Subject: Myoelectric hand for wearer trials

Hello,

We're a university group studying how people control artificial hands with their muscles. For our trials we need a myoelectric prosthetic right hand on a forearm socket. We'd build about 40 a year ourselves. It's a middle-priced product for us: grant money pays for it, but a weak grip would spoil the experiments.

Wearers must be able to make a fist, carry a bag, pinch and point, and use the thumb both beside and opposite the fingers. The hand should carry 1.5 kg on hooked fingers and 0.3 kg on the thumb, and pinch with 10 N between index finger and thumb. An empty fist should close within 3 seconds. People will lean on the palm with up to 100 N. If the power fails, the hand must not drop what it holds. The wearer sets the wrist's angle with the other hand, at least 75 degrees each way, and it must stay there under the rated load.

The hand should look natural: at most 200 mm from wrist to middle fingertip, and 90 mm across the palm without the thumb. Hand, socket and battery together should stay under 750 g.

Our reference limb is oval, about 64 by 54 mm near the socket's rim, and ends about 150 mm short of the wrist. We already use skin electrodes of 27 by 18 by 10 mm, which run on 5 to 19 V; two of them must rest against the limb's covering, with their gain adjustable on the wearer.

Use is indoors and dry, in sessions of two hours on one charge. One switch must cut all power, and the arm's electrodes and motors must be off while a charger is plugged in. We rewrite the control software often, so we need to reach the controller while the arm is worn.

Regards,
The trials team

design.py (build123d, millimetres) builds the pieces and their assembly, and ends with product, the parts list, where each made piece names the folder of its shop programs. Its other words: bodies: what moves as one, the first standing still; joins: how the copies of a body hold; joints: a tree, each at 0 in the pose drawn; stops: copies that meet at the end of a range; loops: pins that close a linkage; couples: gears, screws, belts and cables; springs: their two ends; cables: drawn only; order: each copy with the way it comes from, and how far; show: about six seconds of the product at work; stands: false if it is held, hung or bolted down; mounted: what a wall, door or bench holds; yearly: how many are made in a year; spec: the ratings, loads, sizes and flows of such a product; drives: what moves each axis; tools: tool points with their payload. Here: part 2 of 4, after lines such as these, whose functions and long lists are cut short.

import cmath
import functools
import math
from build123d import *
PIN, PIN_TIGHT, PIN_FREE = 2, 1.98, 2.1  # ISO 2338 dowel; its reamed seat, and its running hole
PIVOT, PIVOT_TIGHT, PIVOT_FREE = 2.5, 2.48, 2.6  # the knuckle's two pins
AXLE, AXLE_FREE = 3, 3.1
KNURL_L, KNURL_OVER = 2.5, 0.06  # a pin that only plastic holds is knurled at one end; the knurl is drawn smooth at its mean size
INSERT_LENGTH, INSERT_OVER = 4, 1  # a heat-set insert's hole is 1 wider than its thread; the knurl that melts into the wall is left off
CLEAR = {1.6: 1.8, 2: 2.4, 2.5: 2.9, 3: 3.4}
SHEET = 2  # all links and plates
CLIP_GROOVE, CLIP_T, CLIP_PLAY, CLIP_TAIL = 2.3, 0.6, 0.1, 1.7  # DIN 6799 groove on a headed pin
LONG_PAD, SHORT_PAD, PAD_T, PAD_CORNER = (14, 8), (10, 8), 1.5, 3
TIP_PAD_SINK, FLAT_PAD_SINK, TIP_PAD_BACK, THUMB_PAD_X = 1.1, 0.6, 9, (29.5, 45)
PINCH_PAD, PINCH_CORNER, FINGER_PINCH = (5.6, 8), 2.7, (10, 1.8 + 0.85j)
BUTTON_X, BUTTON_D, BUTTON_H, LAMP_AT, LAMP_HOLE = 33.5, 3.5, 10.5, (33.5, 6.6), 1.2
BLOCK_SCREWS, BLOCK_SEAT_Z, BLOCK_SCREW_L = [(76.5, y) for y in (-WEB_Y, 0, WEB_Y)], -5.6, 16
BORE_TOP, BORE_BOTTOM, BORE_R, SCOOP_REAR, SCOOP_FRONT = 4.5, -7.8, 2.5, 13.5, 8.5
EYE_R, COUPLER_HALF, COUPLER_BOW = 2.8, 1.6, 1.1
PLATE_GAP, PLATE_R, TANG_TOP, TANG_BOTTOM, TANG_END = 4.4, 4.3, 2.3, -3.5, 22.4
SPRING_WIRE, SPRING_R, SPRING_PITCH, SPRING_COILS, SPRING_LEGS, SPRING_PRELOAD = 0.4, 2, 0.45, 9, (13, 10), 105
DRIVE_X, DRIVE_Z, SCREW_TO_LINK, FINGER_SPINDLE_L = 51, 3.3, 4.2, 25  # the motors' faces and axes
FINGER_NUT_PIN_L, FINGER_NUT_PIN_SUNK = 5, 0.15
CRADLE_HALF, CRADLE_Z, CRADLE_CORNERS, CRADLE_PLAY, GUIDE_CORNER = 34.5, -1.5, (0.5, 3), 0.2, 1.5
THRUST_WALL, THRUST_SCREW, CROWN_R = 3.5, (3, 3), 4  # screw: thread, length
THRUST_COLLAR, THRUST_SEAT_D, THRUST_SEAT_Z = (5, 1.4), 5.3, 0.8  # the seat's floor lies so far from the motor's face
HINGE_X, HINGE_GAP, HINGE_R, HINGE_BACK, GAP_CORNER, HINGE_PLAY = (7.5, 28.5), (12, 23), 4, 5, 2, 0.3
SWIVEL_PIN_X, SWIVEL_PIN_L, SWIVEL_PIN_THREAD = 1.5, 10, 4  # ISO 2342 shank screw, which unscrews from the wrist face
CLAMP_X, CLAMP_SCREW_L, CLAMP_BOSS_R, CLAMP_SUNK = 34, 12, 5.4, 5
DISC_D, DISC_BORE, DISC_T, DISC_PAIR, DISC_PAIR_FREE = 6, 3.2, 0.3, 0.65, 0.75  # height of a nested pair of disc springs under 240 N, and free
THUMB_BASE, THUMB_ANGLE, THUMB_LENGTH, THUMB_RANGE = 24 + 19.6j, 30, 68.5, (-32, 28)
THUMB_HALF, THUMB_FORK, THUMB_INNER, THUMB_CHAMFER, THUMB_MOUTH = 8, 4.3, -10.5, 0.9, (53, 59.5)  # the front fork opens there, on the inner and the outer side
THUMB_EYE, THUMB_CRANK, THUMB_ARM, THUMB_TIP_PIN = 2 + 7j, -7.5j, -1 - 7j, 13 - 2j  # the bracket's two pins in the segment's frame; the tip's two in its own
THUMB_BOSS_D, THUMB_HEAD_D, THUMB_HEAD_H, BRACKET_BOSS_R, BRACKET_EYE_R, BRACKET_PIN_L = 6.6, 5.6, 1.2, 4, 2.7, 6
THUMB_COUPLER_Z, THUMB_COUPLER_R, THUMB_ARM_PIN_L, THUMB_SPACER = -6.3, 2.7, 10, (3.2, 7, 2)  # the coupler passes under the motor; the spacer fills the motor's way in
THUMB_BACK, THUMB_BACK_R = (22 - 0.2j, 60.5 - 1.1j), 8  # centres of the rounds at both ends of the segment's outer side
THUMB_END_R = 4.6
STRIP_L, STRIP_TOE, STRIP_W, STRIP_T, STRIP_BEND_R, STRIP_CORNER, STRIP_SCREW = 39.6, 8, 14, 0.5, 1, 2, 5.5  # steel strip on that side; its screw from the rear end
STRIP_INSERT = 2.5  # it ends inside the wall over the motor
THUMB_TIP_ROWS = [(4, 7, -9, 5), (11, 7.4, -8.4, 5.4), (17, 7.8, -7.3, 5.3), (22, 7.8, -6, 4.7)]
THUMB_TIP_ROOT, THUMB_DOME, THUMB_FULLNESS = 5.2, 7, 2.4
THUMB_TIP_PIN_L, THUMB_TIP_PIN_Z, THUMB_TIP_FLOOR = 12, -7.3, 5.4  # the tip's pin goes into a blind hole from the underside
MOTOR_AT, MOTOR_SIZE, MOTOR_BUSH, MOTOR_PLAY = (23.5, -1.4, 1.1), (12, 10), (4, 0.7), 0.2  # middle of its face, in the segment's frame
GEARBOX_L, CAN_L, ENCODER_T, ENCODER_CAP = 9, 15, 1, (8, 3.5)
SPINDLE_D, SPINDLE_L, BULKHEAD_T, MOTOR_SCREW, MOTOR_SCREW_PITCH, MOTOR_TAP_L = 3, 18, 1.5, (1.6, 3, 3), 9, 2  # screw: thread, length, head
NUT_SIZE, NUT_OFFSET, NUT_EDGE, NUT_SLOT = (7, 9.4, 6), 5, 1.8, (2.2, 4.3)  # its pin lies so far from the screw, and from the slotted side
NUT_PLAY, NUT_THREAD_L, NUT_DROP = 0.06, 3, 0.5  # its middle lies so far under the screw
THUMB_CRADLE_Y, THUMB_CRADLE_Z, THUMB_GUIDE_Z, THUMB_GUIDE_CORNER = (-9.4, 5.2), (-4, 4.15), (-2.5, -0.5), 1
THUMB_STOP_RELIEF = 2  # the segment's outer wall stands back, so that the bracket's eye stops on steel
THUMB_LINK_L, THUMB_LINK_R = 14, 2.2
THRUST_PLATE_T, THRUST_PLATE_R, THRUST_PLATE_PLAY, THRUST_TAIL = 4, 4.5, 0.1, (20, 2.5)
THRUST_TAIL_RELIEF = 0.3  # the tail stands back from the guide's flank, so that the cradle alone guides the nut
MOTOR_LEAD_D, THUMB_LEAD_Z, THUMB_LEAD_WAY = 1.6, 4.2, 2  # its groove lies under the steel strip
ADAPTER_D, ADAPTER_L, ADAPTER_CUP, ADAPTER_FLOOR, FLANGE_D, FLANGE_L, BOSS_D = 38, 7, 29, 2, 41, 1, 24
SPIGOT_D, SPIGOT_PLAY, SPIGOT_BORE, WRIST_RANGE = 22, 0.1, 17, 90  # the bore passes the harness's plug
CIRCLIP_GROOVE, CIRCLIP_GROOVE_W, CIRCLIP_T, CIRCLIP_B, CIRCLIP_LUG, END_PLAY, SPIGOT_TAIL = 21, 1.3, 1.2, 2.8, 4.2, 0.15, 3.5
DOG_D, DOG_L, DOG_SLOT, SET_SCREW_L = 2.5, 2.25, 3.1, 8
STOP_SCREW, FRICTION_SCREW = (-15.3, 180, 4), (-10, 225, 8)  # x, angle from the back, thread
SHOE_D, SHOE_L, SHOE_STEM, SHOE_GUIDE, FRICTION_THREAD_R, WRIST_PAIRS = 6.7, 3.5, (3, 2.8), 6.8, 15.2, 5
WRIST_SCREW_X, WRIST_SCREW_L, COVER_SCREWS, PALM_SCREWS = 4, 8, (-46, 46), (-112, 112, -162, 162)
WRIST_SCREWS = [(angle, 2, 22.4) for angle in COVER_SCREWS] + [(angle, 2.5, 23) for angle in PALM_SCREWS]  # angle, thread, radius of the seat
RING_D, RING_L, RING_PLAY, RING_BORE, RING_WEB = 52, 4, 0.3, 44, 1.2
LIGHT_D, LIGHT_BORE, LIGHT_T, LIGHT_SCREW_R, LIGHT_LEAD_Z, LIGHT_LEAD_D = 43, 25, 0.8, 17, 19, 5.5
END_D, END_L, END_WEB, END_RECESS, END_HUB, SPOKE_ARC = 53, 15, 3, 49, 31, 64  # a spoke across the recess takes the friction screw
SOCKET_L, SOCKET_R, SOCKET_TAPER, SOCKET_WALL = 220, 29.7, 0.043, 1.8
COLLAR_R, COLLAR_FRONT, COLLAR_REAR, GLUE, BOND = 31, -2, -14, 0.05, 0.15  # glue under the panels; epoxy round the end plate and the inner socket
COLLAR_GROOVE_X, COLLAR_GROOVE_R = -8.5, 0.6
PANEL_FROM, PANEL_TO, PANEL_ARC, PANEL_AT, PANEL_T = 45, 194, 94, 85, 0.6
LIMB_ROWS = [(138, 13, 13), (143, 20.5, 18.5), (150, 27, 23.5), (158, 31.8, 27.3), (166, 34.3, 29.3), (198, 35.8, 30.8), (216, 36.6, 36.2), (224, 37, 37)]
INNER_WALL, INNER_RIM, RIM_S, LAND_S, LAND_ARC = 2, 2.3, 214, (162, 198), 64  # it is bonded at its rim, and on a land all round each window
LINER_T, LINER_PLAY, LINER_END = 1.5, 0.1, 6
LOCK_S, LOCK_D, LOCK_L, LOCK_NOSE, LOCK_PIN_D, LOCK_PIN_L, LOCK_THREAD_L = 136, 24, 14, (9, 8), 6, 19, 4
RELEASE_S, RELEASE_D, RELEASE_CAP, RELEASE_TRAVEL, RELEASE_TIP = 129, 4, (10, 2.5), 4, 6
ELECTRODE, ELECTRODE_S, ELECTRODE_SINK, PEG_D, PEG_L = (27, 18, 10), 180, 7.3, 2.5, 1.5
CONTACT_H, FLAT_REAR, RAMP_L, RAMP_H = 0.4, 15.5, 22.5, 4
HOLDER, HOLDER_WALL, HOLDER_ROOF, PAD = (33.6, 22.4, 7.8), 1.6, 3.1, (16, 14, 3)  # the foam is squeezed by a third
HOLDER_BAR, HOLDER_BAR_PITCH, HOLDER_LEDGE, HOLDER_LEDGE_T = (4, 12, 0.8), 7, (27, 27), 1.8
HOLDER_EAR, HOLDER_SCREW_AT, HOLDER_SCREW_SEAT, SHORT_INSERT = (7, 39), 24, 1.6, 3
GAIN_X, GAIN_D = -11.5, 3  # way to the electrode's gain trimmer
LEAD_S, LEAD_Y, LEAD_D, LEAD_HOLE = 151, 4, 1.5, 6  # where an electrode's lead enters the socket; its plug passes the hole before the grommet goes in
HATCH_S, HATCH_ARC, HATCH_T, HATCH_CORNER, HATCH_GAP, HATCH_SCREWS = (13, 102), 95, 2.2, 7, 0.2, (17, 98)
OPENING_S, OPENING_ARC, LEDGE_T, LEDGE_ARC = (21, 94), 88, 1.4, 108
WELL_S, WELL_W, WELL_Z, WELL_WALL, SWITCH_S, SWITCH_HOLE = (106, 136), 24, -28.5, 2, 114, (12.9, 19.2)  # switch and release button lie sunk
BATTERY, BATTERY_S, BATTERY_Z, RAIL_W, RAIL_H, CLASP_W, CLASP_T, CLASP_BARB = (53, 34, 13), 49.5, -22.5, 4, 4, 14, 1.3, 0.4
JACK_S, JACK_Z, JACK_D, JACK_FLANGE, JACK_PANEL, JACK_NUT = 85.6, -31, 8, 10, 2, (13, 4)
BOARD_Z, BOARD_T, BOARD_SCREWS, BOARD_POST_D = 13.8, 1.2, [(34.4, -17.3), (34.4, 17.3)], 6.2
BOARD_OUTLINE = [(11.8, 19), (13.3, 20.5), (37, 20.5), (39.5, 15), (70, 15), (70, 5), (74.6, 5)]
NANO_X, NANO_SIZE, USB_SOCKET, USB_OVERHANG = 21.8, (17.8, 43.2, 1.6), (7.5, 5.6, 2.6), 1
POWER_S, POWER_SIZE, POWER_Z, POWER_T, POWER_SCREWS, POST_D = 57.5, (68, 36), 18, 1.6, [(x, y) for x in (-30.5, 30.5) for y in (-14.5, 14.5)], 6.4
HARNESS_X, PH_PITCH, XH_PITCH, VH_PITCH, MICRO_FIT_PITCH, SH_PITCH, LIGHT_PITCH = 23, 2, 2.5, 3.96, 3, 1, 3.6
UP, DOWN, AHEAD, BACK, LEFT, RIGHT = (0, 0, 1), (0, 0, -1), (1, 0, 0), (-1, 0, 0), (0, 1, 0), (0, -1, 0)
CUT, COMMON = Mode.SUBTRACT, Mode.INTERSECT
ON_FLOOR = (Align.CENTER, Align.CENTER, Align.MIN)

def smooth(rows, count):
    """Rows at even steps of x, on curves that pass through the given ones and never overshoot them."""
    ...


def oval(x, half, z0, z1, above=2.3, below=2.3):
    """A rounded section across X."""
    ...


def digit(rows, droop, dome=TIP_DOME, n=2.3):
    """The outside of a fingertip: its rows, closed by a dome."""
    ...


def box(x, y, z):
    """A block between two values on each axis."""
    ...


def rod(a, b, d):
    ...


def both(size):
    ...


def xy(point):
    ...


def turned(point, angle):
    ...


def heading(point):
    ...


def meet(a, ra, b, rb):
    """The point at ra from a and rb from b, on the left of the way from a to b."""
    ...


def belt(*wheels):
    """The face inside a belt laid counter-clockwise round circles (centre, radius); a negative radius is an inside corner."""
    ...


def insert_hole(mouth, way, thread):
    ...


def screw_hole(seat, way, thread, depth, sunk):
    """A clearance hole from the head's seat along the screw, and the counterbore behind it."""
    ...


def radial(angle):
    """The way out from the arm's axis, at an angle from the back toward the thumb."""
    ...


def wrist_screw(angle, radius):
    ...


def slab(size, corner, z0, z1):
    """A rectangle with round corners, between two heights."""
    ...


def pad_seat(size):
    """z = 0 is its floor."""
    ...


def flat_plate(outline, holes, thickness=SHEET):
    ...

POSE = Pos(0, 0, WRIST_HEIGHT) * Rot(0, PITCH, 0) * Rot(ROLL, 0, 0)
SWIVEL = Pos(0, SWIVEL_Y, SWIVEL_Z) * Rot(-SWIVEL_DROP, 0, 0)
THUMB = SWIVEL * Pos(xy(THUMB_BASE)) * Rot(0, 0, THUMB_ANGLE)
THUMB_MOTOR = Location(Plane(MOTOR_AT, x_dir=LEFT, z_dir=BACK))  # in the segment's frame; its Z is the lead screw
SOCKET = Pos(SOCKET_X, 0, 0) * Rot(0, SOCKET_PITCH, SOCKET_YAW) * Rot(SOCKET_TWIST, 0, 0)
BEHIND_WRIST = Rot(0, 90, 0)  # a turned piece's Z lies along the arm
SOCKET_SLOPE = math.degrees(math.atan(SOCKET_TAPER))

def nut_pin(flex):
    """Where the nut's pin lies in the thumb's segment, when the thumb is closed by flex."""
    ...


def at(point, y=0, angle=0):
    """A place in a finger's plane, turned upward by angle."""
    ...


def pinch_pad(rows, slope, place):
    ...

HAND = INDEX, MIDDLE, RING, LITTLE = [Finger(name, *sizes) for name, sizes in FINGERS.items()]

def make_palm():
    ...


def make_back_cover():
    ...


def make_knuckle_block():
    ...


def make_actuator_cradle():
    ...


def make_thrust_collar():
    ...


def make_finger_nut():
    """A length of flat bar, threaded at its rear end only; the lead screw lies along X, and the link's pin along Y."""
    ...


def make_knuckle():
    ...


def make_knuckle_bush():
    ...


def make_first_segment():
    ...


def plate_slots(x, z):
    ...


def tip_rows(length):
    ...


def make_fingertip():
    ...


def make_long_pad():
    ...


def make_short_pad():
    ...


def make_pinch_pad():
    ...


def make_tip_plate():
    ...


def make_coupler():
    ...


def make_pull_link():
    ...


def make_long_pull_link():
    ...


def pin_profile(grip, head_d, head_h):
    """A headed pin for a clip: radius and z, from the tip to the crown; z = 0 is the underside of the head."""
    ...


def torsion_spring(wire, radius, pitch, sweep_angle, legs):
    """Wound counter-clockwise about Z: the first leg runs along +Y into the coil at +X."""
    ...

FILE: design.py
# The rear leg rises to the first segment's roof; the front one lies along the roof of the tip's pocket.
SPRING_RISE = math.degrees(math.asin((BORE_TOP - SPRING_WIRE / 2) / math.hypot(SPRING_LEGS[0], SPRING_R)) - math.atan2(SPRING_R, SPRING_LEGS[0]))
SPRING_SWEEP = 360 * (SPRING_COILS - 1) + INDEX.middle - SPRING_RISE


def make_finger_spring():
    return torsion_spring(SPRING_WIRE, SPRING_R, SPRING_PITCH, SPRING_SWEEP, SPRING_LEGS)


# ---------------------------------------------------------------- thumb
BRACKET_EYE, BRACKET_CRANK = (THUMB_BASE + turned(pin, THUMB_ANGLE) for pin in (THUMB_EYE, THUMB_CRANK))
BRACKET_ROUNDS = [(complex(HINGE_X[0] + 0.5, 0.5 - HINGE_R), 0.5), (complex(HINGE_X[1] - 0.5, 0.5 - HINGE_R), 0.5), (complex(HINGE_X[1] + 3, 7.5), -3),
                  (BRACKET_CRANK, BRACKET_EYE_R), (THUMB_BASE, BRACKET_BOSS_R), (BRACKET_EYE, BRACKET_EYE_R), (complex(19.5, 26), 2), (complex(HINGE_X[0] + 2, 4.5), 2)]
THUMB_COUPLER_L = abs(THUMB_LENGTH + THUMB_ARM - THUMB_EYE)
THUMB_PIN_PROFILE = pin_profile(2 * THUMB_HALF, THUMB_HEAD_D, THUMB_HEAD_H)
# In the segment's frame
THUMB_PADS = [Pos(x, THUMB_INNER + FLAT_PAD_SINK, 0) * Rot(90, 0, 0) for x in THUMB_PAD_X]
STRIP_HEADING = heading(THUMB_BACK[1] - THUMB_BACK[0])
STRIP_BEND = STRIP_HEADING - heading(THUMB_LENGTH - THUMB_BACK[1]) + math.degrees(math.asin((THUMB_BACK_R - THUMB_END_R) / abs(THUMB_LENGTH - THUMB_BACK[1])))
STRIP = Pos(xy(THUMB_BACK[0])) * Rot(0, 0, STRIP_HEADING) * Pos(0, THUMB_BACK_R, 0) * Rot(-90, 0, 0)
STRIP_SEAT = STRIP * Pos(STRIP_SCREW, 0, 0)
MOTOR_SEATS = [THUMB_MOTOR * Pos(x, 0, BULKHEAD_T) for x in both(MOTOR_SCREW_PITCH / 2)]
NUT_W, NUT_THREAD_X = NUT_SIZE[1] - NUT_PLAY, (-NUT_SIZE[0] / 2, NUT_THREAD_L - NUT_SIZE[0] / 2)
THUMB_STOP = turned(THUMB_EYE, THUMB_RANGE[0]).real + BRACKET_EYE_R
GUIDE_Y, GUIDE_END = MOTOR_AT[1] - NUT_OFFSET - NUT_EDGE + NUT_W / 2, MOTOR_AT[0] - BULKHEAD_T


def coupler_lane():
    """What the thumb's coupler sweeps in the segment, with room to spare."""
    eyes = [turned(THUMB_EYE, flex) for flex in (0, THUMB_RANGE[1], THUMB_RANGE[0])]
    arms = [meet(THUMB_LENGTH, abs(THUMB_ARM), eye, THUMB_COUPLER_L) for eye in eyes[::2]]
    return belt(*((pin, THUMB_COUPLER_R + 0.3) for pin in eyes + arms))


def make_thumb_bracket():
    with BuildPart() as bracket:
        with BuildSketch(Plane.XY.offset(-HINGE_R)):
            add(belt(*BRACKET_ROUNDS))
        extrude(amount=2 * HINGE_R)
        with BuildSketch():
            with Locations((0, HINGE_BACK)):
                Rectangle(80, 40, align=(Align.CENTER, Align.MIN))
            with Locations(xy(THUMB_BASE)):
                Circle(THUMB_BOSS_D / 2, mode=CUT)
        extrude(amount=HINGE_R, mode=CUT)
        # the gap between the knuckles passes the motor's lead
        with BuildSketch(Plane.XY.offset(-HINGE_R)):
            with Locations((sum(HINGE_GAP) / 2, HINGE_BACK)):
                RectangleRounded(HINGE_GAP[1] - HINGE_GAP[0], 14, GAP_CORNER, align=(Align.CENTER, Align.MAX))
        extrude(amount=2 * HINGE_R, mode=CUT)
        add(box((HINGE_GAP[0], HINGE_X[1] + 1), (HINGE_BACK - GAP_CORNER, HINGE_BACK + 1), (0, HINGE_R)), mode=CUT)
        with BuildSketch(Plane.YZ):
            Rectangle(HINGE_R + 1, 2 * HINGE_R + 2, align=(Align.MAX, Align.CENTER))
            Circle(HINGE_R, mode=CUT)
        extrude(amount=HINGE_X[1] + 1, mode=CUT)
        add(rod((0, 0, 0), (HINGE_X[1], 0, 0), AXLE), mode=CUT)
        for point, d in ((THUMB_BASE, AXLE_FREE), (BRACKET_EYE, PIN_TIGHT), (BRACKET_CRANK, PIN_TIGHT)):
            add(rod((*xy(point), -5), (*xy(point), 5), d), mode=CUT)
    return bracket.part


def thumb_cradle_outline(rear=THUMB_STOP, front=MOTOR_AT[0], grown=0):
    (inner, outer), (small, large) = THUMB_CRADLE_Y, CRADLE_CORNERS
    corners = [(rear + small, inner + small, small), (front - large, inner + large, large), (front - small, outer - small, small), (rear + small / 2, outer - small / 2, small / 2)]
    return belt(*((complex(x, y), r + grown) for x, y, r in corners))


def make_thumb_cradle():
    """In the segment's frame; its rear end meets the bracket's eye when the thumb is fully open."""
    (bottom, top), (floor, flanks), (thread_d, _, head) = THUMB_CRADLE_Z, THUMB_GUIDE_Z, MOTOR_SCREW
    with BuildPart() as cradle:
        with BuildSketch(Plane.XY.offset(bottom)):
            add(thumb_cradle_outline())
        extrude(amount=top - bottom)
        add(box((0, GUIDE_END), both(14), (flanks, top)), mode=CUT)
        with BuildSketch(Plane.XY.offset(floor)):
            with Locations((GUIDE_END, GUIDE_Y)):
                RectangleRounded(GUIDE_END, NUT_SIZE[1], THUMB_GUIDE_CORNER, align=(Align.MAX, Align.CENTER))
        extrude(amount=flanks - floor, mode=CUT)
        with Locations(THUMB_MOTOR * Pos(0, 0, BULKHEAD_T)):
            CounterBoreHole((MOTOR_BUSH[0] + MOTOR_PLAY) / 2, THRUST_SEAT_D / 2, BULKHEAD_T - THRUST_SEAT_Z)
        with Locations(*MOTOR_SEATS):
            CounterSinkHole(CLEAR[thread_d] / 2, head / 2, counter_sink_angle=90)
    return cradle.part

def make_thumb_segment():
    end, inner, (face, y, z) = THUMB_LENGTH, THUMB_INNER, MOTOR_AT
    stop, pocket = THUMB_STOP, [size + 2 * MOTOR_PLAY for size in MOTOR_SIZE]
    with BuildPart() as segment:
        with BuildSketch():
            add(belt((0j, 4.8), (complex(5, inner + 2.8), 2.8), (complex(53, inner + 4), 4), (complex(64.5, -7.4), -3), (end + 0j, THUMB_END_R),
                     (THUMB_BACK[1], THUMB_BACK_R), (THUMB_BACK[0], THUMB_BACK_R)))
        extrude(amount=THUMB_HALF, both=True)
        chamfer(edges().filter_by(Plane.XY), THUMB_CHAMFER)
        # forks at both ends
        add([box(x, across_it, both(THUMB_FORK)) for x, across_it in (((-8, stop), both(14)), ((THUMB_MOUTH[0], end + 8), (-14, 2)), ((THUMB_MOUTH[1], end + 8), both(14)))], mode=CUT)
        # the motor slides in from the front and its cradle from the rear; both have room to be set along the screw
        with BuildSketch(Plane.YZ.offset(face - 2 * BOND)):
            with Locations((y, z)):
                Rectangle(*pocket)
        extrude(amount=end, mode=CUT)
        with BuildSketch():
            add(thumb_cradle_outline(0, face + BOND, BOND))
        extrude(amount=THUMB_FORK, both=True, mode=CUT)
        add(box((stop, stop + THUMB_STOP_RELIEF), (0, 14), both(THUMB_FORK)), mode=CUT)
        with BuildSketch(Plane.XY.offset(THUMB_COUPLER_Z - 2 * MOTOR_PLAY)):  # twice the play on the side that is printed on support
            add(coupler_lane())
            with Locations((GUIDE_END, THUMB_END_R)):  # where lane and pocket run out, the wall ends square and not in a feather edge
                Rectangle(10, 6, align=(Align.MAX, Align.MIN))
        extrude(amount=SHEET + 3 * MOTOR_PLAY, mode=CUT)
        add(box((end - THUMB_END_R, end + 8), (0, 14), (z, z + pocket[1] / 2)), mode=CUT)
        # the lead is laid in from the outer side, with its plug on
        low, high = (THUMB_LEAD_Z + side for side in both(THUMB_LEAD_WAY / 2))
        add([box((stop, GUIDE_END), (y + MOTOR_SIZE[0] / 2, 14), (z, high)), box((stop, THUMB_MOUTH[1]), (y + MOTOR_SIZE[0] / 2, 14), (low, high))], mode=CUT)
        add(STRIP_SEAT * rod((0, 0, 1), (0, 0, -SHORT_INSERT - 0.5), 2 + INSERT_OVER), mode=CUT)
        add([place * pad_seat(LONG_PAD) for place in THUMB_PADS], mode=CUT)
        with Locations((0, 0), (end, 0)):
            Hole(AXLE_FREE / 2)
    return segment.part


def make_thumb_strip():
    """Its toe is bent down over the outer joint."""
    with BuildPart() as strip:
        with BuildSketch(Plane.XZ):
            with BuildLine():
                FilletPolyline((0, 0), (STRIP_L, 0), xy(STRIP_L + turned(STRIP_TOE, -STRIP_BEND)), radius=STRIP_BEND_R)
                offset(amount=STRIP_T, side=Side.LEFT)
            make_face()
        extrude(amount=STRIP_W / 2, both=True)
        corners = edges().filter_by(lambda e: abs(e.length - STRIP_T) < 0.01).sort_by(Axis.X)
        fillet([*corners[:2], *corners[-2:]], STRIP_CORNER)
        with Locations((STRIP_SCREW, 0)):
            Hole(CLEAR[2] / 2)
    return strip.part


def make_thumb_tip():
    """In a finger's frame: its pins lie along Y."""
    with BuildPart() as tip:
        add(digit(THUMB_TIP_ROWS, 0, THUMB_DOME, THUMB_FULLNESS))
        add(box((0, THUMB_TIP_ROOT), both(10), both(12)), mode=CUT)
        add(plate_slots((0, 17), (THUMB_TIP_PIN.imag - 3.6, THUMB_TIP_PIN.imag + 3.6)), mode=CUT)
        add(rod(*((THUMB_TIP_PIN.real, y, THUMB_TIP_PIN.imag) for y in (10, -THUMB_TIP_FLOOR)), PIN_TIGHT), mode=CUT)
    return tip.part


def make_thumb_plate():
    low, high = THUMB_TIP_PIN.imag - 3.5, THUMB_TIP_PIN.imag + 3.5
    outline = belt((0j, 4.2), (complex(-11, -8.3), 1.8), (complex(2.6, -8), 2), (complex(5.7, low - 1), -1), (complex(14.5, low + 2), 2),
                   (complex(14.5, high - 2), 2), (complex(4.9, high + 1), -1))
    return flat_plate(outline, [(0j, AXLE_FREE), (THUMB_ARM, PIN_TIGHT), (THUMB_TIP_PIN, PIN_TIGHT)])


def waisted_link(length, eye_r):
    neck = 2.5
    side = (COUPLER_HALF + neck) * 1j
    start = math.sqrt((eye_r + neck) ** 2 - abs(side) ** 2) + 0.6
    outline = belt((0j, eye_r), (start - side, -neck), (length - start - side, -neck), (length + 0j, eye_r), (length - start + side, -neck), (start + side, -neck))
    return flat_plate(outline, [(0j, PIN_FREE), (length + 0j, PIN_FREE)])


def make_thumb_coupler():
    return waisted_link(THUMB_COUPLER_L, THUMB_COUPLER_R)


def make_thumb_link():
    return waisted_link(THUMB_LINK_L, THUMB_LINK_R)


def make_thumb_nut():
    """A length of flat bar; its origin is the middle of the link's pin, and its thread lies along X."""
    with BuildPart() as nut:
        with Locations((0, -NUT_EDGE, -NUT_DROP)):
            Box(NUT_SIZE[0], NUT_W, NUT_SIZE[2], align=(Align.CENTER, Align.MIN, Align.CENTER))
        with Locations((0, -NUT_EDGE)):
            Box(NUT_SIZE[0], NUT_SLOT[1], NUT_SLOT[0], align=(Align.CENTER, Align.MIN, Align.CENTER), mode=CUT)
        Hole(PIN_TIGHT / 2)
        with Locations(Pos(0, NUT_OFFSET) * BEHIND_WRIST):
            Hole(SPINDLE_D / 2)
        with Locations(Pos(NUT_THREAD_X[1], NUT_OFFSET) * BEHIND_WRIST):
            Cylinder(CLEAR[SPINDLE_D] / 2, NUT_SIZE[0] - NUT_THREAD_L, align=ON_FLOOR, mode=CUT)
    return nut.part


def make_thrust_plate():
    """In the segment's frame."""
    face, y, (end, width) = MOTOR_AT[0] - SPINDLE_L, MOTOR_AT[1], THRUST_TAIL
    edge, r = GUIDE_Y + NUT_SIZE[1] / 2 + THRUST_TAIL_RELIEF, width / 2
    outline = belt((0j, THRUST_PLATE_R), (complex(face - 1, y - 1), 1), (complex(face + 0.5, edge - 0.5), -0.5), (complex(end - r, edge + r), r),
                   (complex(face, edge + width + 2), -2))
    return flat_plate(outline, [(0j, THUMB_BOSS_D + THRUST_PLATE_PLAY)], THRUST_PLATE_T)


def revolved(profile):
    with BuildPart() as part:
        with BuildSketch(Plane.XZ):
            Polygon(*profile, align=None)
        revolve(axis=Axis.Z)
    return part.part


def make_thumb_pin():
    return revolved(THUMB_PIN_PROFILE)


# ---------------------------------------------------------------- wrist (turned pieces: Z along the arm, -X out of the back)
def on_turned(vector):
    return Vector(-vector.Z, vector.Y, vector.X)


def set_screw_seat(screw, radius):
    """In the hand's frame; its Z points out from the arm's axis."""
    x, angle = screw[:2]
    return Location(Plane(Vector(x, 0, 0) + radial(angle) * radius, z_dir=radial(angle)))


def set_screw_ways(frame, radius):
    """Clearance for both set screws and their keys, from a radius outward."""
    return [frame.inverse() * set_screw_seat(screw, radius) * rod((0, 0, 0), (0, 0, 15), screw[2] + 0.5) for screw in (STOP_SCREW, FRICTION_SCREW)]


END_PLATE = Pos(-RING_L, 0, 0) * BEHIND_WRIST
SPIGOT_R, SPIGOT_TIP, CIRCLIP_X = (SPIGOT_D - SPIGOT_PLAY) / 2, -RING_L - END_L - SPIGOT_TAIL, -RING_L - END_L - END_PLAY - CIRCLIP_T
SHOE = Pos(FRICTION_SCREW[0], 0, 0) * Rot(-FRICTION_SCREW[1], 0, 0) * Pos(0, 0, SPIGOT_R)
RECESS_R, RECESS_W, RECESS_FROM = (END_RECESS + END_HUB) / 4, (END_RECESS - END_HUB) / 2, 180 - FRICTION_SCREW[1] + SPOKE_ARC / 2


def make_wrist_adapter():
    spigot, bore, tip = SPIGOT_R, SPIGOT_BORE / 2, SPIGOT_TIP
    with BuildPart() as adapter:
        add(revolved([(bore + 0.5, tip), (spigot - 0.6, tip), (spigot, tip + 0.6), (spigot, -RING_L), (BOSS_D / 2, -RING_L), (BOSS_D / 2, 0),
                      (FLANGE_D / 2, 0), (FLANGE_D / 2, FLANGE_L), (ADAPTER_D / 2, FLANGE_L), (ADAPTER_D / 2, ADAPTER_L - 0.5), (ADAPTER_D / 2 - 0.5, ADAPTER_L),
                      (ADAPTER_CUP / 2, ADAPTER_L), (ADAPTER_CUP / 2, ADAPTER_FLOOR), (bore + 1, ADAPTER_FLOOR), (bore, ADAPTER_FLOOR - 1), (bore, tip + 0.5)]))
        add(tube(CIRCLIP_GROOVE, BOSS_D, CIRCLIP_X, CIRCLIP_X + CIRCLIP_GROOVE_W), mode=CUT)
        # the stop screw's dog runs clear of this slot's flanks, and meets its ends a quarter turn each way
        add(box((-DOG_D / 2, SPIGOT_D), both(SPIGOT_D), (STOP_SCREW[0] - DOG_SLOT / 2, STOP_SCREW[0] + DOG_SLOT / 2)), mode=CUT)
        for angle, d, radius in WRIST_SCREWS:
            seat, way = map(on_turned, wrist_screw(angle, radius))
            add(rod(seat, seat + way * (radius - ADAPTER_CUP / 2 + 1), d), mode=CUT)
    return adapter.part


def make_light_ring():
    with BuildPart() as ring:
        Cylinder(RING_D / 2, RING_L - RING_PLAY, align=ON_FLOOR)
        chamfer(edges().sort_by(Axis.Z)[-1], 0.5)
        with Locations((0, 0, RING_WEB)):
            Cylinder(RING_BORE / 2, RING_L, align=ON_FLOOR, mode=CUT)
        Hole(BOSS_D / 2 + 0.2)
        with Locations((0, -LIGHT_SCREW_R), (0, LIGHT_SCREW_R)):
            Hole(CLEAR[2] / 2)
        with Locations((-LIGHT_LEAD_Z, 0)):
            Hole(LIGHT_LEAD_D / 2)
    return ring.part


def make_friction_shoe():
    """z = 0 is the crown of its hollow, which lies along X."""
    with BuildPart() as shoe:
        with Locations((0, 0, -1)):
            Cylinder(SHOE_D / 2, SHOE_L + 1, align=ON_FLOOR)
        with Locations((0, 0, SHOE_L)):
            Cylinder(SHOE_STEM[0] / 2, SHOE_STEM[1], align=ON_FLOOR)
        add(rod((-SHOE_D, 0, -SPIGOT_R), (SHOE_D, 0, -SPIGOT_R), 2 * SPIGOT_R), mode=CUT)
    return shoe.part


def make_end_plate():
    rim, bore = END_D / 2, SPIGOT_D / 2
    with BuildPart() as plate:
        add(revolved([(bore, -END_L), (rim - 0.5, -END_L), (rim, 0.5 - END_L), (rim, 0), (bore + 0.4, 0), (bore, -0.4)]))
        with BuildSketch(Plane.XY.offset(-END_L)):
            SlotArc(Edge.make_circle(RECESS_R, start_angle=0, end_angle=360 - SPOKE_ARC), RECESS_W, rotation=RECESS_FROM)
        extrude(amount=END_L - END_WEB, dir=UP, mode=CUT)
        for screw, start, d in ((STOP_SCREW, bore - 1, STOP_SCREW[2]), (STOP_SCREW, RECESS_R, STOP_SCREW[2] + 0.5),
                                (FRICTION_SCREW, bore - 1, SHOE_GUIDE), (FRICTION_SCREW, FRICTION_THREAD_R, FRICTION_SCREW[2])):
            add(END_PLATE.inverse() * set_screw_seat(screw, start) * rod((0, 0, 0), (0, 0, rim), d), mode=CUT)
        with Locations((0, -LIGHT_SCREW_R), (0, LIGHT_SCREW_R)):
            Hole(1)
        with Locations((-LIGHT_LEAD_Z, 0)):
            Hole(LIGHT_LEAD_D / 2)
    return plate.part


# ---------------------------------------------------------------- socket (its own frame; s runs from the wrist toward the elbow, along -X)
def socket_r(s):
    return SOCKET_R + SOCKET_TAPER * s


def cone(s0, s1, outer, inner=None, arc=360, middle=0):
    """A solid or hollow length of the socket's cone, its faces offset by outer and inner; an arc lies about the angle middle from +Z."""
    low = [(-s, 0 if inner is None else socket_r(s) + inner) for s in (s0, s1)]
    section = Face(Wire.make_polygon([(x, 0, r) for x, r in (*low, *((-s, socket_r(s) + outer) for s in (s1, s0)))]))
    return Solid.revolve(section.rotate(Axis.X, middle - arc / 2), arc, Axis.X)


def on_socket(s, turn):
    """On the socket's surface: Z out of it, X toward the wrist."""
    return Rot(turn, 0, 0) * Pos(-s, 0, socket_r(s)) * Rot(0, SOCKET_SLOPE, 0)


ELECTRODE_SEATS = [on_socket(ELECTRODE_S, turn) for turn in (0, 180)]
HOLDER_SEATS = [on_socket(ELECTRODE_S, turn + side) for turn in (0, 180) for side in both(HOLDER_SCREW_AT)]
LEAD_WAYS = [on_socket(LEAD_S, turn - math.degrees(math.asin(LEAD_Y / socket_r(LEAD_S)))) for turn in (0, 180)]
HATCH_SEATS = [on_socket(s, 180) for s in HATCH_SCREWS]
# Z of each points toward the hatch's side, the lock's toward the wrist.
POWER_BOARD = Pos(-POWER_S, 0, POWER_Z) * Rot(180, 0, 0)
JACK = Pos(-JACK_S, 0, JACK_Z) * Rot(180, 0, 0)
RELEASE = Pos(-RELEASE_S, 0, -RELEASE_TIP) * Rot(180, 0, 0)
LOCK = Pos(-LOCK_S, 0, 0) * BEHIND_WRIST
LOCK_FLOOR = LIMB_ROWS[0][0] - LOCK_S


def well(grown=0):
    """The recess behind the hatch, in which switch and release button lie."""
    return Pos(-sum(WELL_S) / 2, 0, 0) * slab((WELL_S[1] - WELL_S[0] + 2 * grown, WELL_W + 2 * grown), 3 + grown, WELL_Z + grown, -50)


def hatchway(s, arc, corner, grown=0):
    """A window with round corners on the hatch's side; its long edges are square to the wall."""
    half = math.radians(arc / 2)
    with BuildPart() as window:
        for depth in (12, 40):
            with BuildSketch(Plane((-sum(s) / 2, 0, -depth))):
                RectangleRounded(s[1] - s[0] + 2 * grown, 2 * (depth * math.tan(half) + grown / math.cos(half)), corner + grown)
        loft(ruled=True)
    return window.part


@functools.cache
def limb(inset):
    """The inner socket's outside, or a surface that lies inset within it."""
    rows, sections = smooth(LIMB_ROWS, 19), []
    for before, (s, height, width), after in zip(rows[:1] + rows, rows, rows[1:] + rows[-1:]):
        height, width = (size - inset * math.hypot(1, (after[k] - before[k]) / (after[0] - before[0])) for k, size in ((1, height), (2, width)))
        sections.append(oval(-s, width, -height, height, 2, 2))
    return Solid.make_loft(sections)


def sunk_hole():
    """For an ISO 10642 M2.5 screw whose head lies at z = 0."""
    head, bore = 2.8, CLEAR[2.5] / 2
    return revolved([(0, 4), (head, 4), (head, 0), (bore, bore - head), (bore, -3), (0, -3)])


def electrode_windows():
    window = slab((ELECTRODE[0] + 0.6, ELECTRODE[1] + 0.6), 2.3, -12, 5)
    return [seat * window for seat in ELECTRODE_SEATS]


def limb_bore(inset):
    """The inner socket's bore with its two flats, or a surface that lies inset within it."""
    flat, rear = CONTACT_H - ELECTRODE_SINK - inset, -FLAT_REAR - RAMP_L
    outline = [(45, flat), (-FLAT_REAR, flat), (rear, flat + RAMP_H), (rear, 10), (45, 10)]
    land = Solid.extrude(Face(Wire.make_polygon([(x, -25, z) for x, z in outline])), (0, 50, 0))
    return limb(INNER_WALL + inset).cut(*(seat * land for seat in ELECTRODE_SEATS))


def make_socket():
    hand, end = SOCKET.inverse() * BEHIND_WRIST, -RING_L - END_L
    with BuildPart() as room:
        add(cone(-2, SOCKET_L + 1, -SOCKET_WALL))
        add(hand * rod((0, 0, end - 3), (0, 0, 5), 80), mode=CUT)
        add(cone(0, WELL_S[0], 1, -HATCH_T - LEDGE_T, LEDGE_ARC, 180), mode=CUT)
        add([*(seat * box(both(4), both(4), (-9, 0)) for seat in HATCH_SEATS), well(WELL_WALL)], mode=CUT)
        add([POWER_BOARD * rod((x, y, 0), (x, y, -20), POST_D).fuse(box((x - POST_D / 2, x + POST_D / 2), (y, 2 * y), (0, -20))) for x, y in POWER_SCREWS], mode=CUT)
    with BuildPart() as collar:
        with Locations((0, 0, COLLAR_REAR)):
            Cylinder(COLLAR_R, COLLAR_FRONT - COLLAR_REAR, align=ON_FLOOR)
        fillet(edges().sort_by(Axis.Z)[-1], 2.5)
        chamfer(edges().sort_by(Axis.Z)[0], 0.4)
        with Locations((0, 0, COLLAR_GROOVE_X)):
            Torus(COLLAR_R + 0.1, COLLAR_GROOVE_R, mode=CUT)
    with BuildPart() as socket:
        add(cone(0, SOCKET_L, 0))
        add(hand * collar.part)
        add(room.part, mode=CUT)
        add([hand * rod((0, 0, end - BOND), (0, 0, 5), END_D + 2 * BOND), hand * rod((0, 0, end - 4), (0, 0, 0), END_RECESS)], mode=CUT)
        add(set_screw_ways(SOCKET, END_D / 2 - 1), mode=CUT)
        add([POWER_BOARD * insert_hole((x, y, 0), DOWN, 2) for x, y in POWER_SCREWS], mode=CUT)
        # the hatch lies on a ledge; the power board and all its plugs face the opening
        add([cone(0, WELL_S[0], 2, -HATCH_T, 120, 180) & hatchway(HATCH_S, HATCH_ARC, HATCH_CORNER), hatchway(OPENING_S, OPENING_ARC, 3)], mode=CUT)
        add([seat * insert_hole((0, 0, -HATCH_T), DOWN, 2.5) for seat in HATCH_SEATS], mode=CUT)
        add([well(), RELEASE * rod((0, 0, 0), (0, 0, 40), RELEASE_D + 0.6)], mode=CUT)
        add(box((-SWITCH_S - SWITCH_HOLE[0] / 2, -SWITCH_S + SWITCH_HOLE[0] / 2), both(SWITCH_HOLE[1] / 2), (-20, -50)), mode=CUT)
        add(electrode_windows(), mode=CUT)
        add([place * rod((0, 0, -4), (0, 0, 1), d) for places, d in ((LEAD_WAYS, LEAD_HOLE), (HOLDER_SEATS, CLEAR[2])) for place in places], mode=CUT)
    return socket.part


def make_inner_socket():
    seat, end, outside, bore, lands = -SOCKET_WALL - BOND, SOCKET_L + BOND, limb(0), limb_bore(0), [cone(*LAND_S, -SOCKET_WALL - BOND, -12, LAND_ARC, turn) for turn in (0, 180)]
    rim = socket_r(end)
    with BuildPart() as inner:
        add(outside)
        add(box((0, -RIM_S - 1), both(50), both(50)), mode=COMMON)
        with BuildSketch():
            with BuildLine():
                Polyline((-end, rim - 2 * INNER_RIM), (-RIM_S, rim - 4 * INNER_RIM), (-RIM_S, socket_r(RIM_S) + seat), (-end, rim + seat), (-end, rim))
                ThreePointArc((-end, rim), (-end - INNER_RIM, rim - INNER_RIM), (-end, rim - 2 * INNER_RIM))
            make_face()
        revolve(axis=Axis.X)
        add([*lands, LOCK * rod((0, 0, -LOCK_FLOOR - 2), (0, 0, LOCK_L), LOCK_D + 4)])
        add(bore, mode=CUT)
        # the lock goes in from the wrist's side, so that the arm's weight draws it onto its floor
        add([LOCK * rod((0, 0, 0), (0, 0, LOCK_L), LOCK_D + 0.2), LOCK * rod((0, 0, 0), (0, 0, -LOCK_FLOOR - 1), LOCK_PIN_D + 1), RELEASE * rod((0, 0, 0), (0, 0, 12), RELEASE_D + 2)], mode=CUT)
        add([*electrode_windows(), *(place * rod((0, 0, 0), (0, 0, -8), 2 + INSERT_OVER) for place in HOLDER_SEATS)], mode=CUT)
    return inner.part


def make_hatch():
    """It carries the battery and the charging jack."""
    (length, width, height), side = BATTERY, BATTERY[1] / 2 + 0.2
    ends, top = (-BATTERY_S - length / 2 - 0.2, -BATTERY_S + length / 2 + 0.2), BATTERY_Z + height + 0.1
    with BuildPart() as seats:
        with BuildSketch(Plane.XY.offset(BATTERY_Z + RAIL_H)):
            with Locations((-BATTERY_S, 0)):
                RectangleRounded(ends[1] - ends[0] + 2 * CLASP_T, 2 * (side + CLASP_T), 3.5)
                Rectangle(2 * length, width - 2 * RAIL_W, mode=CUT)
        extrude(amount=-20)
        add(Pos(-BATTERY_S, 0, 0) * slab((length + 0.4, width + 0.4), 2.2, BATTERY_Z, 0), mode=CUT)
        with BuildSketch(Plane.YZ.offset(-BATTERY_S)):
            barb = width / 2 - CLASP_BARB
            Polygon((side, BATTERY_Z), (side + CLASP_T, BATTERY_Z), (side + CLASP_T, top + 2.4), (side + 0.3, top + 2.4), (barb, top + 0.6), (barb, top), (side, top), align=None)
            mirror(about=Plane.YZ)
        extrude(amount=CLASP_W / 2, both=True)
        add(JACK * rod((0, 0, -JACK_PANEL), (0, 0, 10), JACK_NUT[0] + 2))
        add(cone(0, WELL_S[0], -HATCH_T / 2), mode=COMMON)
    with BuildPart() as hatch:
        add(cone(0, WELL_S[0], 0, -HATCH_T, 120, 180) & hatchway(HATCH_S, HATCH_ARC, HATCH_CORNER, -HATCH_GAP))
        add(seats.part)
        add([JACK * rod((0, 0, 0), (0, 0, 5), JACK_FLANGE + 1), JACK * rod((0, 0, 1), (0, 0, -5), JACK_D + 0.3)], mode=CUT)
        add([seat * Pos(0, 0, -0.1) * sunk_hole() for seat in HATCH_SEATS], mode=CUT)
    return hatch.part


def make_wood_panel():
    with BuildPart() as panel:
        add(cone(PANEL_FROM, PANEL_TO, GLUE + PANEL_T, GLUE, PANEL_ARC))
    return panel.part


def make_electrode_holder():
    """Its origin lies on the socket's surface, over the middle of the window."""
    (length, width, height), local = HOLDER, ELECTRODE_SEATS[0].inverse()
    with BuildPart() as ledge:
        with BuildSketch(Plane.XY.offset(3)):
            RectangleRounded(*HOLDER_LEDGE, 2)
            SlotOverall(HOLDER_EAR[1], HOLDER_EAR[0], rotation=90)
        extrude(amount=-12)
        add(local * cone(ELECTRODE_S - 30, ELECTRODE_S + 30, HOLDER_LEDGE_T, -1, 90), mode=COMMON)
    with BuildPart() as holder:
        with BuildSketch(Plane.XY.offset(-3)):
            RectangleRounded(length, width, 3)
        extrude(amount=height + 3)
        chamfer(faces().sort_by(Axis.Z)[-1].edges(), 1.2)
        with BuildSketch(Plane.XY.offset(height)):
            with GridLocations(HOLDER_BAR_PITCH, 0, 3, 1):
                RectangleRounded(*HOLDER_BAR[:2], 1)
        extrude(amount=HOLDER_BAR[2])
        add(ledge.part)
        add(box(both(length / 2 - HOLDER_WALL), both(width / 2 - HOLDER_WALL), (-4, height - HOLDER_ROOF)), mode=CUT)
        add([box((0, length), (LEAD_Y - 1.5, LEAD_Y + 1.5), (-4, 3.6)), rod((GAIN_X, 0, 0), (GAIN_X, 0, height), GAIN_D)], mode=CUT)
        add(local * cone(ELECTRODE_S - 30, ELECTRODE_S + 30, 0, None, 360, 90), mode=CUT)
        add([local * seat * hole for seat in HOLDER_SEATS[:2] for hole in screw_hole((0, 0, HOLDER_SCREW_SEAT), DOWN, 2, 3, 1)], mode=CUT)
    return holder.part


def make_electrode_pad():
    with BuildPart() as pad:
        with BuildSketch():
            RectangleRounded(PAD[0], PAD[1], 2)
        extrude(amount=PAD[2])
    return pad.part


# ---------------------------------------------------------------- boards
def make_control_board():
    with BuildPart() as board:
        with BuildSketch():
            Polygon(*((x, -y) for x, y in BOARD_OUTLINE), *BOARD_OUTLINE[::-1], align=None)
            fillet([v for v in vertices() if abs(abs(v.Y) - BOARD_OUTLINE[-2][1]) < 0.1 and abs(v.X - BOARD_OUTLINE[-2][0]) < 0.1], 1)
            with Locations(*BOARD_SCREWS):
                Circle(1.1, mode=CUT)
        extrude(amount=BOARD_T)
    return board.part


def make_power_board():
    with BuildPart() as board:
        with BuildSketch():
            RectangleRounded(*POWER_SIZE, 2)
            with Locations(*POWER_SCREWS):
                Circle(1.1, mode=CUT)
        extrude(amount=POWER_T)
    return board.part


def make_light_board():
    with BuildPart() as board:
        with BuildSketch():
            Circle(LIGHT_D / 2)
            Circle(LIGHT_BORE / 2, mode=CUT)
            with Locations((0, -LIGHT_SCREW_R), (0, LIGHT_SCREW_R)):
                Circle(1.1, mode=CUT)
        extrude(amount=LIGHT_T)
    return board.part


# ---------------------------------------------------------------- bought parts
def make_controller():
    """Soldered by its castellated edges; z = 0 is the control board's underside."""
    (width, length, thick), mouth = NANO_SIZE, NANO_SIZE[1] / 2 + USB_OVERHANG
    with BuildPart() as module:
        add(box(both(width / 2), both(length / 2), (-thick, 0)))
        add(box(both(USB_SOCKET[0] / 2), (mouth - USB_SOCKET[1], mouth), (-thick - USB_SOCKET[2], -thick)))
        with Locations((0, mouth, -thick - USB_SOCKET[2] / 2)):
            Box(6.9, 7, 1.85, mode=CUT)  # USB Micro-B
        with Locations((0, 0, -thick - 0.5)):
            Box(7, 7, 1, rotation=(0, 0, 45))
    return module.part


def make_button():
    with BuildPart() as button:
        Box(6, 6, 3.5, align=ON_FLOOR)
        Cylinder(BUTTON_D / 2, BUTTON_H, align=ON_FLOOR)
        fillet(edges().sort_by(Axis.Z)[-1], 1)
    return button.part


def make_electrode():
    length, width, height = ELECTRODE
    with BuildPart() as electrode:
        with BuildSketch(Plane.XY.offset(CONTACT_H - ELECTRODE_SINK)):
            RectangleRounded(length, width, 2)
        extrude(amount=height - CONTACT_H)
        chamfer(faces().sort_by(Axis.Z)[0].edges(), 0.5)
        with BuildSketch(Plane.XY.offset(CONTACT_H - ELECTRODE_SINK)):
            with GridLocations(8.5, 0, 3, 1):
                Rectangle(5.5, 13)
        extrude(amount=CONTACT_H, dir=DOWN, taper=60)
        add(rod((-length / 2 - PEG_L, 0, PEG_D / 2), (length / 2 + PEG_L, 0, PEG_D / 2), PEG_D))
        with Locations((GAIN_X, 0, height - ELECTRODE_SINK)):
            Hole(GAIN_D / 2, 0.5)
    return electrode.part

def make_gearmotor():
    """z = 0 is its face: gearbox, can, and the encoder's board and cap."""
    with BuildPart() as motor:
        with BuildSketch():
            RectangleRounded(*MOTOR_SIZE, 0.5)
        extrude(amount=-GEARBOX_L)
        with BuildSketch(Plane.XY.offset(-GEARBOX_L)):
            Circle(MOTOR_SIZE[0] / 2)
            Rectangle(2 * MOTOR_SIZE[0], MOTOR_SIZE[1], mode=COMMON)
        extrude(amount=-CAN_L)
        with BuildSketch(Plane.XY.offset(-GEARBOX_L - CAN_L)):
            RectangleRounded(*MOTOR_SIZE, 1)
        extrude(amount=-ENCODER_T)
        with BuildSketch(Plane.XY.offset(-GEARBOX_L - CAN_L - ENCODER_T)):
            Circle(ENCODER_CAP[0] / 2)
        extrude(amount=-ENCODER_CAP[1])
        Cylinder(MOTOR_BUSH[0] / 2, MOTOR_BUSH[1], align=ON_FLOOR)
        Hole(SPINDLE_D / 2 + 0.02, GEARBOX_L / 2)
        with GridLocations(MOTOR_SCREW_PITCH, 0, 2, 1):
            Hole(MOTOR_SCREW[0] / 2, MOTOR_TAP_L)
    return motor.part


def spindle(length):
    """A gearmotor's output shaft, threaded from its bush on, with a crowned tip."""
    r, root = SPINDLE_D / 2, -GEARBOX_L / 2
    rim = length - CROWN_R + math.sqrt(CROWN_R ** 2 - r ** 2)
    with BuildPart() as shaft:
        with BuildSketch(Plane.XZ):
            with BuildLine():
                Polyline((0, length), (0, root), (r, root), (r, rim))
                RadiusArc((r, rim), (0, length), -CROWN_R)
            make_face()
        revolve(axis=Axis.Z)
    return shaft.part


def make_motor_screw():
    """z = 0 is the top of its countersunk head."""
    d, length, head = MOTOR_SCREW
    with BuildPart() as screw:
        add(revolved([(0, -length), (d / 2 - 0.2, -length), (d / 2, 0.2 - length), (d / 2, (d - head) / 2), (head / 2, 0), (0, 0)]))
        add([box(both(0.75), both(0.2), (-0.6, 1)), box(both(0.2), both(0.75), (-0.6, 1))], mode=CUT)
    return screw.part


def make_battery():
    with BuildPart() as battery:
        add(slab(BATTERY[:2], 2, 0, BATTERY[2]))
    return battery.part


def make_charging_jack():
    """z = 0 is the underside of its flange."""
    r = JACK_D / 2
    with BuildPart() as jack:
        add(revolved([(0, -12), (r - 0.7, -12), (r - 0.7, -8), (r, -8), (r, 0), (JACK_FLANGE / 2, 0), (JACK_FLANGE / 2, 2), (2.85, 2), (2.85, -7), (1, -7), (1, 0), (0, 0)]))
        add([box(both(1), (k * XH_PITCH - 0.2, k * XH_PITCH + 0.2), (-15, -12)) for k in (-1, 0, 1)])
    return jack.part


def make_jack_nut():
    with BuildPart() as nut:
        with BuildSketch():
            RegularPolygon(JACK_NUT[0] / 2, 6, major_radius=False)
            Circle(JACK_D / 2, mode=CUT)
        extrude(amount=JACK_NUT[1])
    return nut.part


def make_shuttle_lock():
    """Closed toward the battery; z = 0 is the face that the pin enters."""
    r, bore, nose, tip = LOCK_D / 2, LOCK_PIN_D / 2 + 0.03, LOCK_NOSE[0] / 2, LOCK_L + LOCK_NOSE[1]
    with BuildPart() as lock:
        add(revolved([(bore + 0.5, 0), (r - 0.5, 0), (r, 0.5), (r, LOCK_L), (nose, LOCK_L), (nose, tip), (0, tip), (0, tip - 2), (bore, tip - 2), (bore, 0.5)]))
        add(LOCK.inverse() * RELEASE * rod((0, 0, -1), (0, 0, r), RELEASE_D), mode=CUT)
    return lock.part


def make_lock_pin():
    """It stays on the liner."""
    r, stud = LOCK_PIN_D / 2, -LOCK_FLOOR - LOCK_THREAD_L
    teeth = [point for z in range(4, LOCK_PIN_L - 3, 3) for point in ((r - 0.6, z), (r, z), (r, z + 1.5))]
    return revolved([(0, stud), (r, stud), (r, 2.5), *teeth, (r - 1.5, LOCK_PIN_L), (0, LOCK_PIN_L)])


def make_release_button():
    r, cap, under = RELEASE_D / 2, RELEASE_CAP[0] / 2, RELEASE_TRAVEL - WELL_Z - RELEASE_TIP
    return revolved([(0, 0), (r, 0), (r, under), (cap, under), (cap, under + RELEASE_CAP[1] - 0.6), (cap - 0.6, under + RELEASE_CAP[1]), (0, under + RELEASE_CAP[1])])


def make_liner():
    """Trimmed at the rim. It has no openings: conductive patches pass the muscles' signals to the electrodes."""
    outside, bore = limb_bore(LINER_PLAY), limb_bore(LINER_PLAY + LINER_T)
    with BuildPart() as liner:
        add(outside)
        add(bore & box((-LIMB_ROWS[0][0] - LINER_END, -300), both(50), both(50)), mode=CUT)
        add(box((0, -SOCKET_L), both(50), both(50)), mode=COMMON)
        add(LOCK * rod((0, 0, 0), (0, 0, -LOCK_FLOOR - LOCK_THREAD_L - 0.6), LOCK_PIN_D), mode=CUT)
    return liner.part


def make_grommet():
    """z = 0 is the socket's surface."""
    bore, neck, lip, under = LEAD_D / 2, LEAD_HOLE / 2, LEAD_HOLE / 2 + 0.7, -SOCKET_WALL - 0.2
    return revolved([(bore, under - 1), (neck - 0.4, under - 1), (lip, under), (neck, under), (neck, 0), (lip, 0), (lip, 0.4), (neck, 0.8), (bore, 0.8)])


def set_screw(d, tip_d, tip_l):
    """z = 0 is its top."""
    with BuildPart() as screw:
        add(revolved([(0, -SET_SCREW_L), (tip_d / 2, -SET_SCREW_L), (tip_d / 2, tip_l - SET_SCREW_L), (d / 2, tip_l - SET_SCREW_L + (d - tip_d) / 4), (d / 2, 0), (0, 0)]))
        with BuildSketch():
            RegularPolygon(d / 4, 6, major_radius=False)
        extrude(amount=-2.4, mode=CUT)
    return screw.part


def flat_set_screw(d, length, bevel, socket_depth):
    """z = 0 is its top."""
    r = d / 2
    with BuildPart() as screw:
        add(revolved([(0, -length), (r - bevel, -length), (r, bevel - length), (r, 0), (0, 0)]))
        with BuildSketch():
            RegularPolygon(r / 2, 6, major_radius=False)
        extrude(amount=-socket_depth, mode=CUT)
    return screw.part


def make_friction_screw():
    return flat_set_screw(FRICTION_SCREW[2], SET_SCREW_L, 0.6, 3.1)


def make_thrust_screw():
    return flat_set_screw(*THRUST_SCREW, 0.35, 1.2)


def make_wrist_ring():
    """Its lugs point along +X, toward the hatch."""
    r = CIRCLIP_GROOVE / 2
    with BuildPart() as ring:
        with BuildSketch():
            with Locations((-0.6, 0)):
                Circle(r + CIRCLIP_B - 0.6)
            with Locations(*(xy(turned(r + CIRCLIP_LUG / 2, angle)) for angle in both(14))):
                Circle(CIRCLIP_LUG / 2 - 0.1)
                Circle(1, mode=CUT)
            Circle(r, mode=CUT)
            Rectangle(2 * r, 2.2, align=(Align.MIN, Align.CENTER), mode=CUT)
        extrude(amount=CIRCLIP_T)
    return ring.part


def make_swivel_pin():
    """z = 0 is the slotted end of its shank."""
    with BuildPart() as pin:
        add(dowel(AXLE, SWIVEL_PIN_L))
        Box(0.4, AXLE, 1, align=ON_FLOOR, mode=CUT)
    return pin.part


def make_main_switch():
    with BuildPart() as switch:
        add([box(both(10.5), both(7.5), (0, 2)), box(both(9.5), both(6.35), (-11, 0))])
        add([box((x - 0.4, x + 0.4), both(2.4), (-17.1, -11)) for x in (-3.5, 3.5)])
        with BuildSketch(Plane.XZ):
            Polygon((-8.3, 2), (8.3, 2), (8.3, 5.1), (0, 3.1), (-8.3, 3.1), align=None)
        extrude(amount=5, both=True)
    return switch.part


def dowel(d, length):
    r, c = d / 2, d / 10
    return revolved([(0, 0), (r - c, 0), (r, c), (r, length - c), (r - c, length), (0, length)])


def knurled_pin(d, length):
    """The knurl is at the top."""
    r, c, knurl = d / 2, d / 10, (d + KNURL_OVER) / 2
    return revolved([(0, 0), (r - c, 0), (r, c), (r, length - KNURL_L), (knurl, length - KNURL_L + c), (knurl, length - c), (r - c, length), (0, length)])


def disc_springs(pairs):
    """Nested pairs in series, as they are when fitted; the first stands on its rim."""
    bore, rim, rise, top = DISC_BORE / 2, DISC_D / 2, DISC_PAIR - 2 * DISC_T, pairs * DISC_PAIR
    outer, inner = ([point for k in range(first, pairs, 2) for point in ((edge, k * DISC_PAIR - rise), (root, k * DISC_PAIR), (edge, k * DISC_PAIR + rise))]
                    for first, edge, root in ((1, rim, bore + 0.2), (2, bore, rim - 0.2)))
    last = [(rim, top - rise), (bore + 0.3, top), (bore, top)] if pairs % 2 else [(rim, top), (rim - 0.3, top), (bore, top - rise)]
    return revolved([(rim, 0), *outer, *last, *inner[::-1], (bore, rise), (rim - 0.3, 0)])


def cap_screw(d, length):
    head, key = {2: (3.8, 1.5), 2.5: (4.5, 2), 3: (5.5, 2.5)}[d]
    with BuildPart() as screw:
        add(revolved([(0, -length), (0.38 * d, -length), (d / 2, 0.12 * d - length), (d / 2, 0), (head / 2, 0), (head / 2, 0.9 * d), (head / 2 - 0.15, d), (0, d)]))
        with BuildSketch(Plane.XY.offset(d)):
            RegularPolygon(key / 2, 6, major_radius=False)
        extrude(amount=-d / 2, mode=CUT)
    return screw.part


def pan_screw(length):
    with BuildPart() as screw:
        add(revolved([(0, -length), (0.75, -length), (1, 0.24 - length), (1, 0), (2, 0), (2, 0.7), (1.2, 1.6), (0, 1.6)]))
        add([box(both(0.9), both(0.25), (0.7, 2)), box(both(0.25), both(0.9), (0.7, 2))], mode=CUT)
    return screw.part


def button_screw(length):
    with BuildPart() as screw:
        add(revolved([(0, -length), (0.95, -length), (1.25, 0.3 - length), (1.25, 0), (2.35, 0), (2.35, 0.2), (2.15, 0.56), (1.6, 1.05), (0.95, 1.4), (0, 1.4)]))
        with BuildSketch(Plane.XY.offset(1.4)):
            RegularPolygon(0.75, 6, major_radius=False)
        extrude(amount=-0.9, mode=CUT)
    return screw.part


def sunk_screw(length):
    with BuildPart() as screw:
        add(revolved([(0, -length), (1, -length), (1.25, 0.25 - length), (1.25, -1.55), (2.8, 0), (0, 0)]))
        with BuildSketch():
            RegularPolygon(0.75, 6, major_radius=False)
        extrude(amount=-1, mode=CUT)
    return screw.part


def tube(bore, outer, z0, z1):
    return revolved([(bore / 2, z0), (outer / 2, z0), (outer / 2, z1), (bore / 2, z1)])


def make_clip():
    with BuildPart() as clip:
        add(tube(CLIP_GROOVE, 6, 0, CLIP_T))
        add(box((0, 4), both(0.97), (0, CLIP_T)), mode=CUT)
    return clip.part


# ---------------------------------------------------------------- places
def driven(seat, way):
    """The place of a screw or insert that goes in along way."""
    return Location(Plane(Vector(seat), z_dir=-Vector(way)))


def pin_across(point, length, y=0):
    return Pos(point.real, y - length / 2, point.imag) * Rot(-90, 0, 0)


def plate_across(y=0):
    """A flat piece stood up in a finger's plane, its middle at y."""
    return Pos(0, y + SHEET / 2, 0) * Rot(90, 0, 0)


PLATE_Y = (PLATE_GAP + SHEET) / 2
FINGER_SPRINGS = [f.first * at(f.length + 0j, -SPRING_PITCH * SPRING_SWEEP / 720, 90 - SPRING_RISE) * Rot(-90, 0, 0) for f in HAND]
THUMB_COUPLER = THUMB * Pos(*xy(THUMB_EYE), THUMB_COUPLER_Z) * Rot(0, 0, heading(THUMB_LENGTH + THUMB_ARM - THUMB_EYE))
THUMB_LINK = THUMB * Pos(*xy(THUMB_CRANK), MOTOR_AT[2] - SHEET / 2) * Rot(0, 0, heading(nut_pin(0) - THUMB_CRANK))
THUMB_NUT = THUMB * Pos(*xy(nut_pin(0)), MOTOR_AT[2])
CLAMP = SWIVEL * Pos(CLAMP_X, 0, 0) * BEHIND_WRIST
PINCH_PADS = [f.tip * pinch_pad(tip_rows(f.tip_length), *FINGER_PINCH) for f in HAND]
CLIP_SEAT = Pos(0, 0, -CLIP_PLAY - CLIP_T - 0.02)

if __name__ == "__main__":
    knuckle, first, tip, tip_plate, finger_coupler, link, spring = make_knuckle(), make_first_segment(), make_fingertip(), make_tip_plate(), make_coupler(), make_pull_link(), make_finger_spring()
    motor, finger_spindle, finger_nut, long_link, thrust_screw = make_gearmotor(), spindle(FINGER_SPINDLE_L), make_finger_nut(), make_long_pull_link(), make_thrust_screw()
    thumb_plate, thumb_pin, clip, thrust_collar = make_thumb_plate(), make_thumb_pin(), make_clip(), make_thrust_collar()
    bush, long_pad, short_pad, small_pad = make_knuckle_bush(), make_long_pad(), make_short_pad(), make_pinch_pad()
    panel, holder, pad, electrode, grommet = make_wood_panel(), make_electrode_holder(), make_electrode_pad(), make_electrode(), make_grommet()
    pin5, pin6, pin8, pin14 = dowel(PIN, FINGER_NUT_PIN_L), dowel(PIN, BRACKET_PIN_L), dowel(PIN, 8), dowel(PIN, 14)
    knurled14, knurled16, eye_pin, knuckle_pin = knurled_pin(PIN, 14), knurled_pin(PIN, 16), knurled_pin(PIVOT, 8), knurled_pin(PIVOT, 16)
    screw25, short_screw, block_screw, pan, sunk, motor_screw = cap_screw(2.5, 8), cap_screw(2.5, 6), cap_screw(2.5, BLOCK_SCREW_L), pan_screw(6), sunk_screw(6), make_motor_screw()
    wrist_screws = {2: cap_screw(2, WRIST_SCREW_L), 2.5: button_screw(WRIST_SCREW_L)}
    short_insert, strip_insert = (tube(2, 2 + INSERT_OVER, -length, 0) for length in (SHORT_INSERT, STRIP_INSERT))
    insert2, insert25 = (tube(d, d + INSERT_OVER, -INSERT_LENGTH, 0) for d in (2, 2.5))
    assembly = Compound(children=[
        POSE * make_palm(),  # Palm-1
        POSE * make_back_cover(),  # Back cover-1
        POSE * make_knuckle_block(),  # Knuckle block-1
        POSE * make_actuator_cradle(),  # Actuator cradle-1
        *[POSE * f.knuckle * knuckle for f in HAND],  # Knuckle
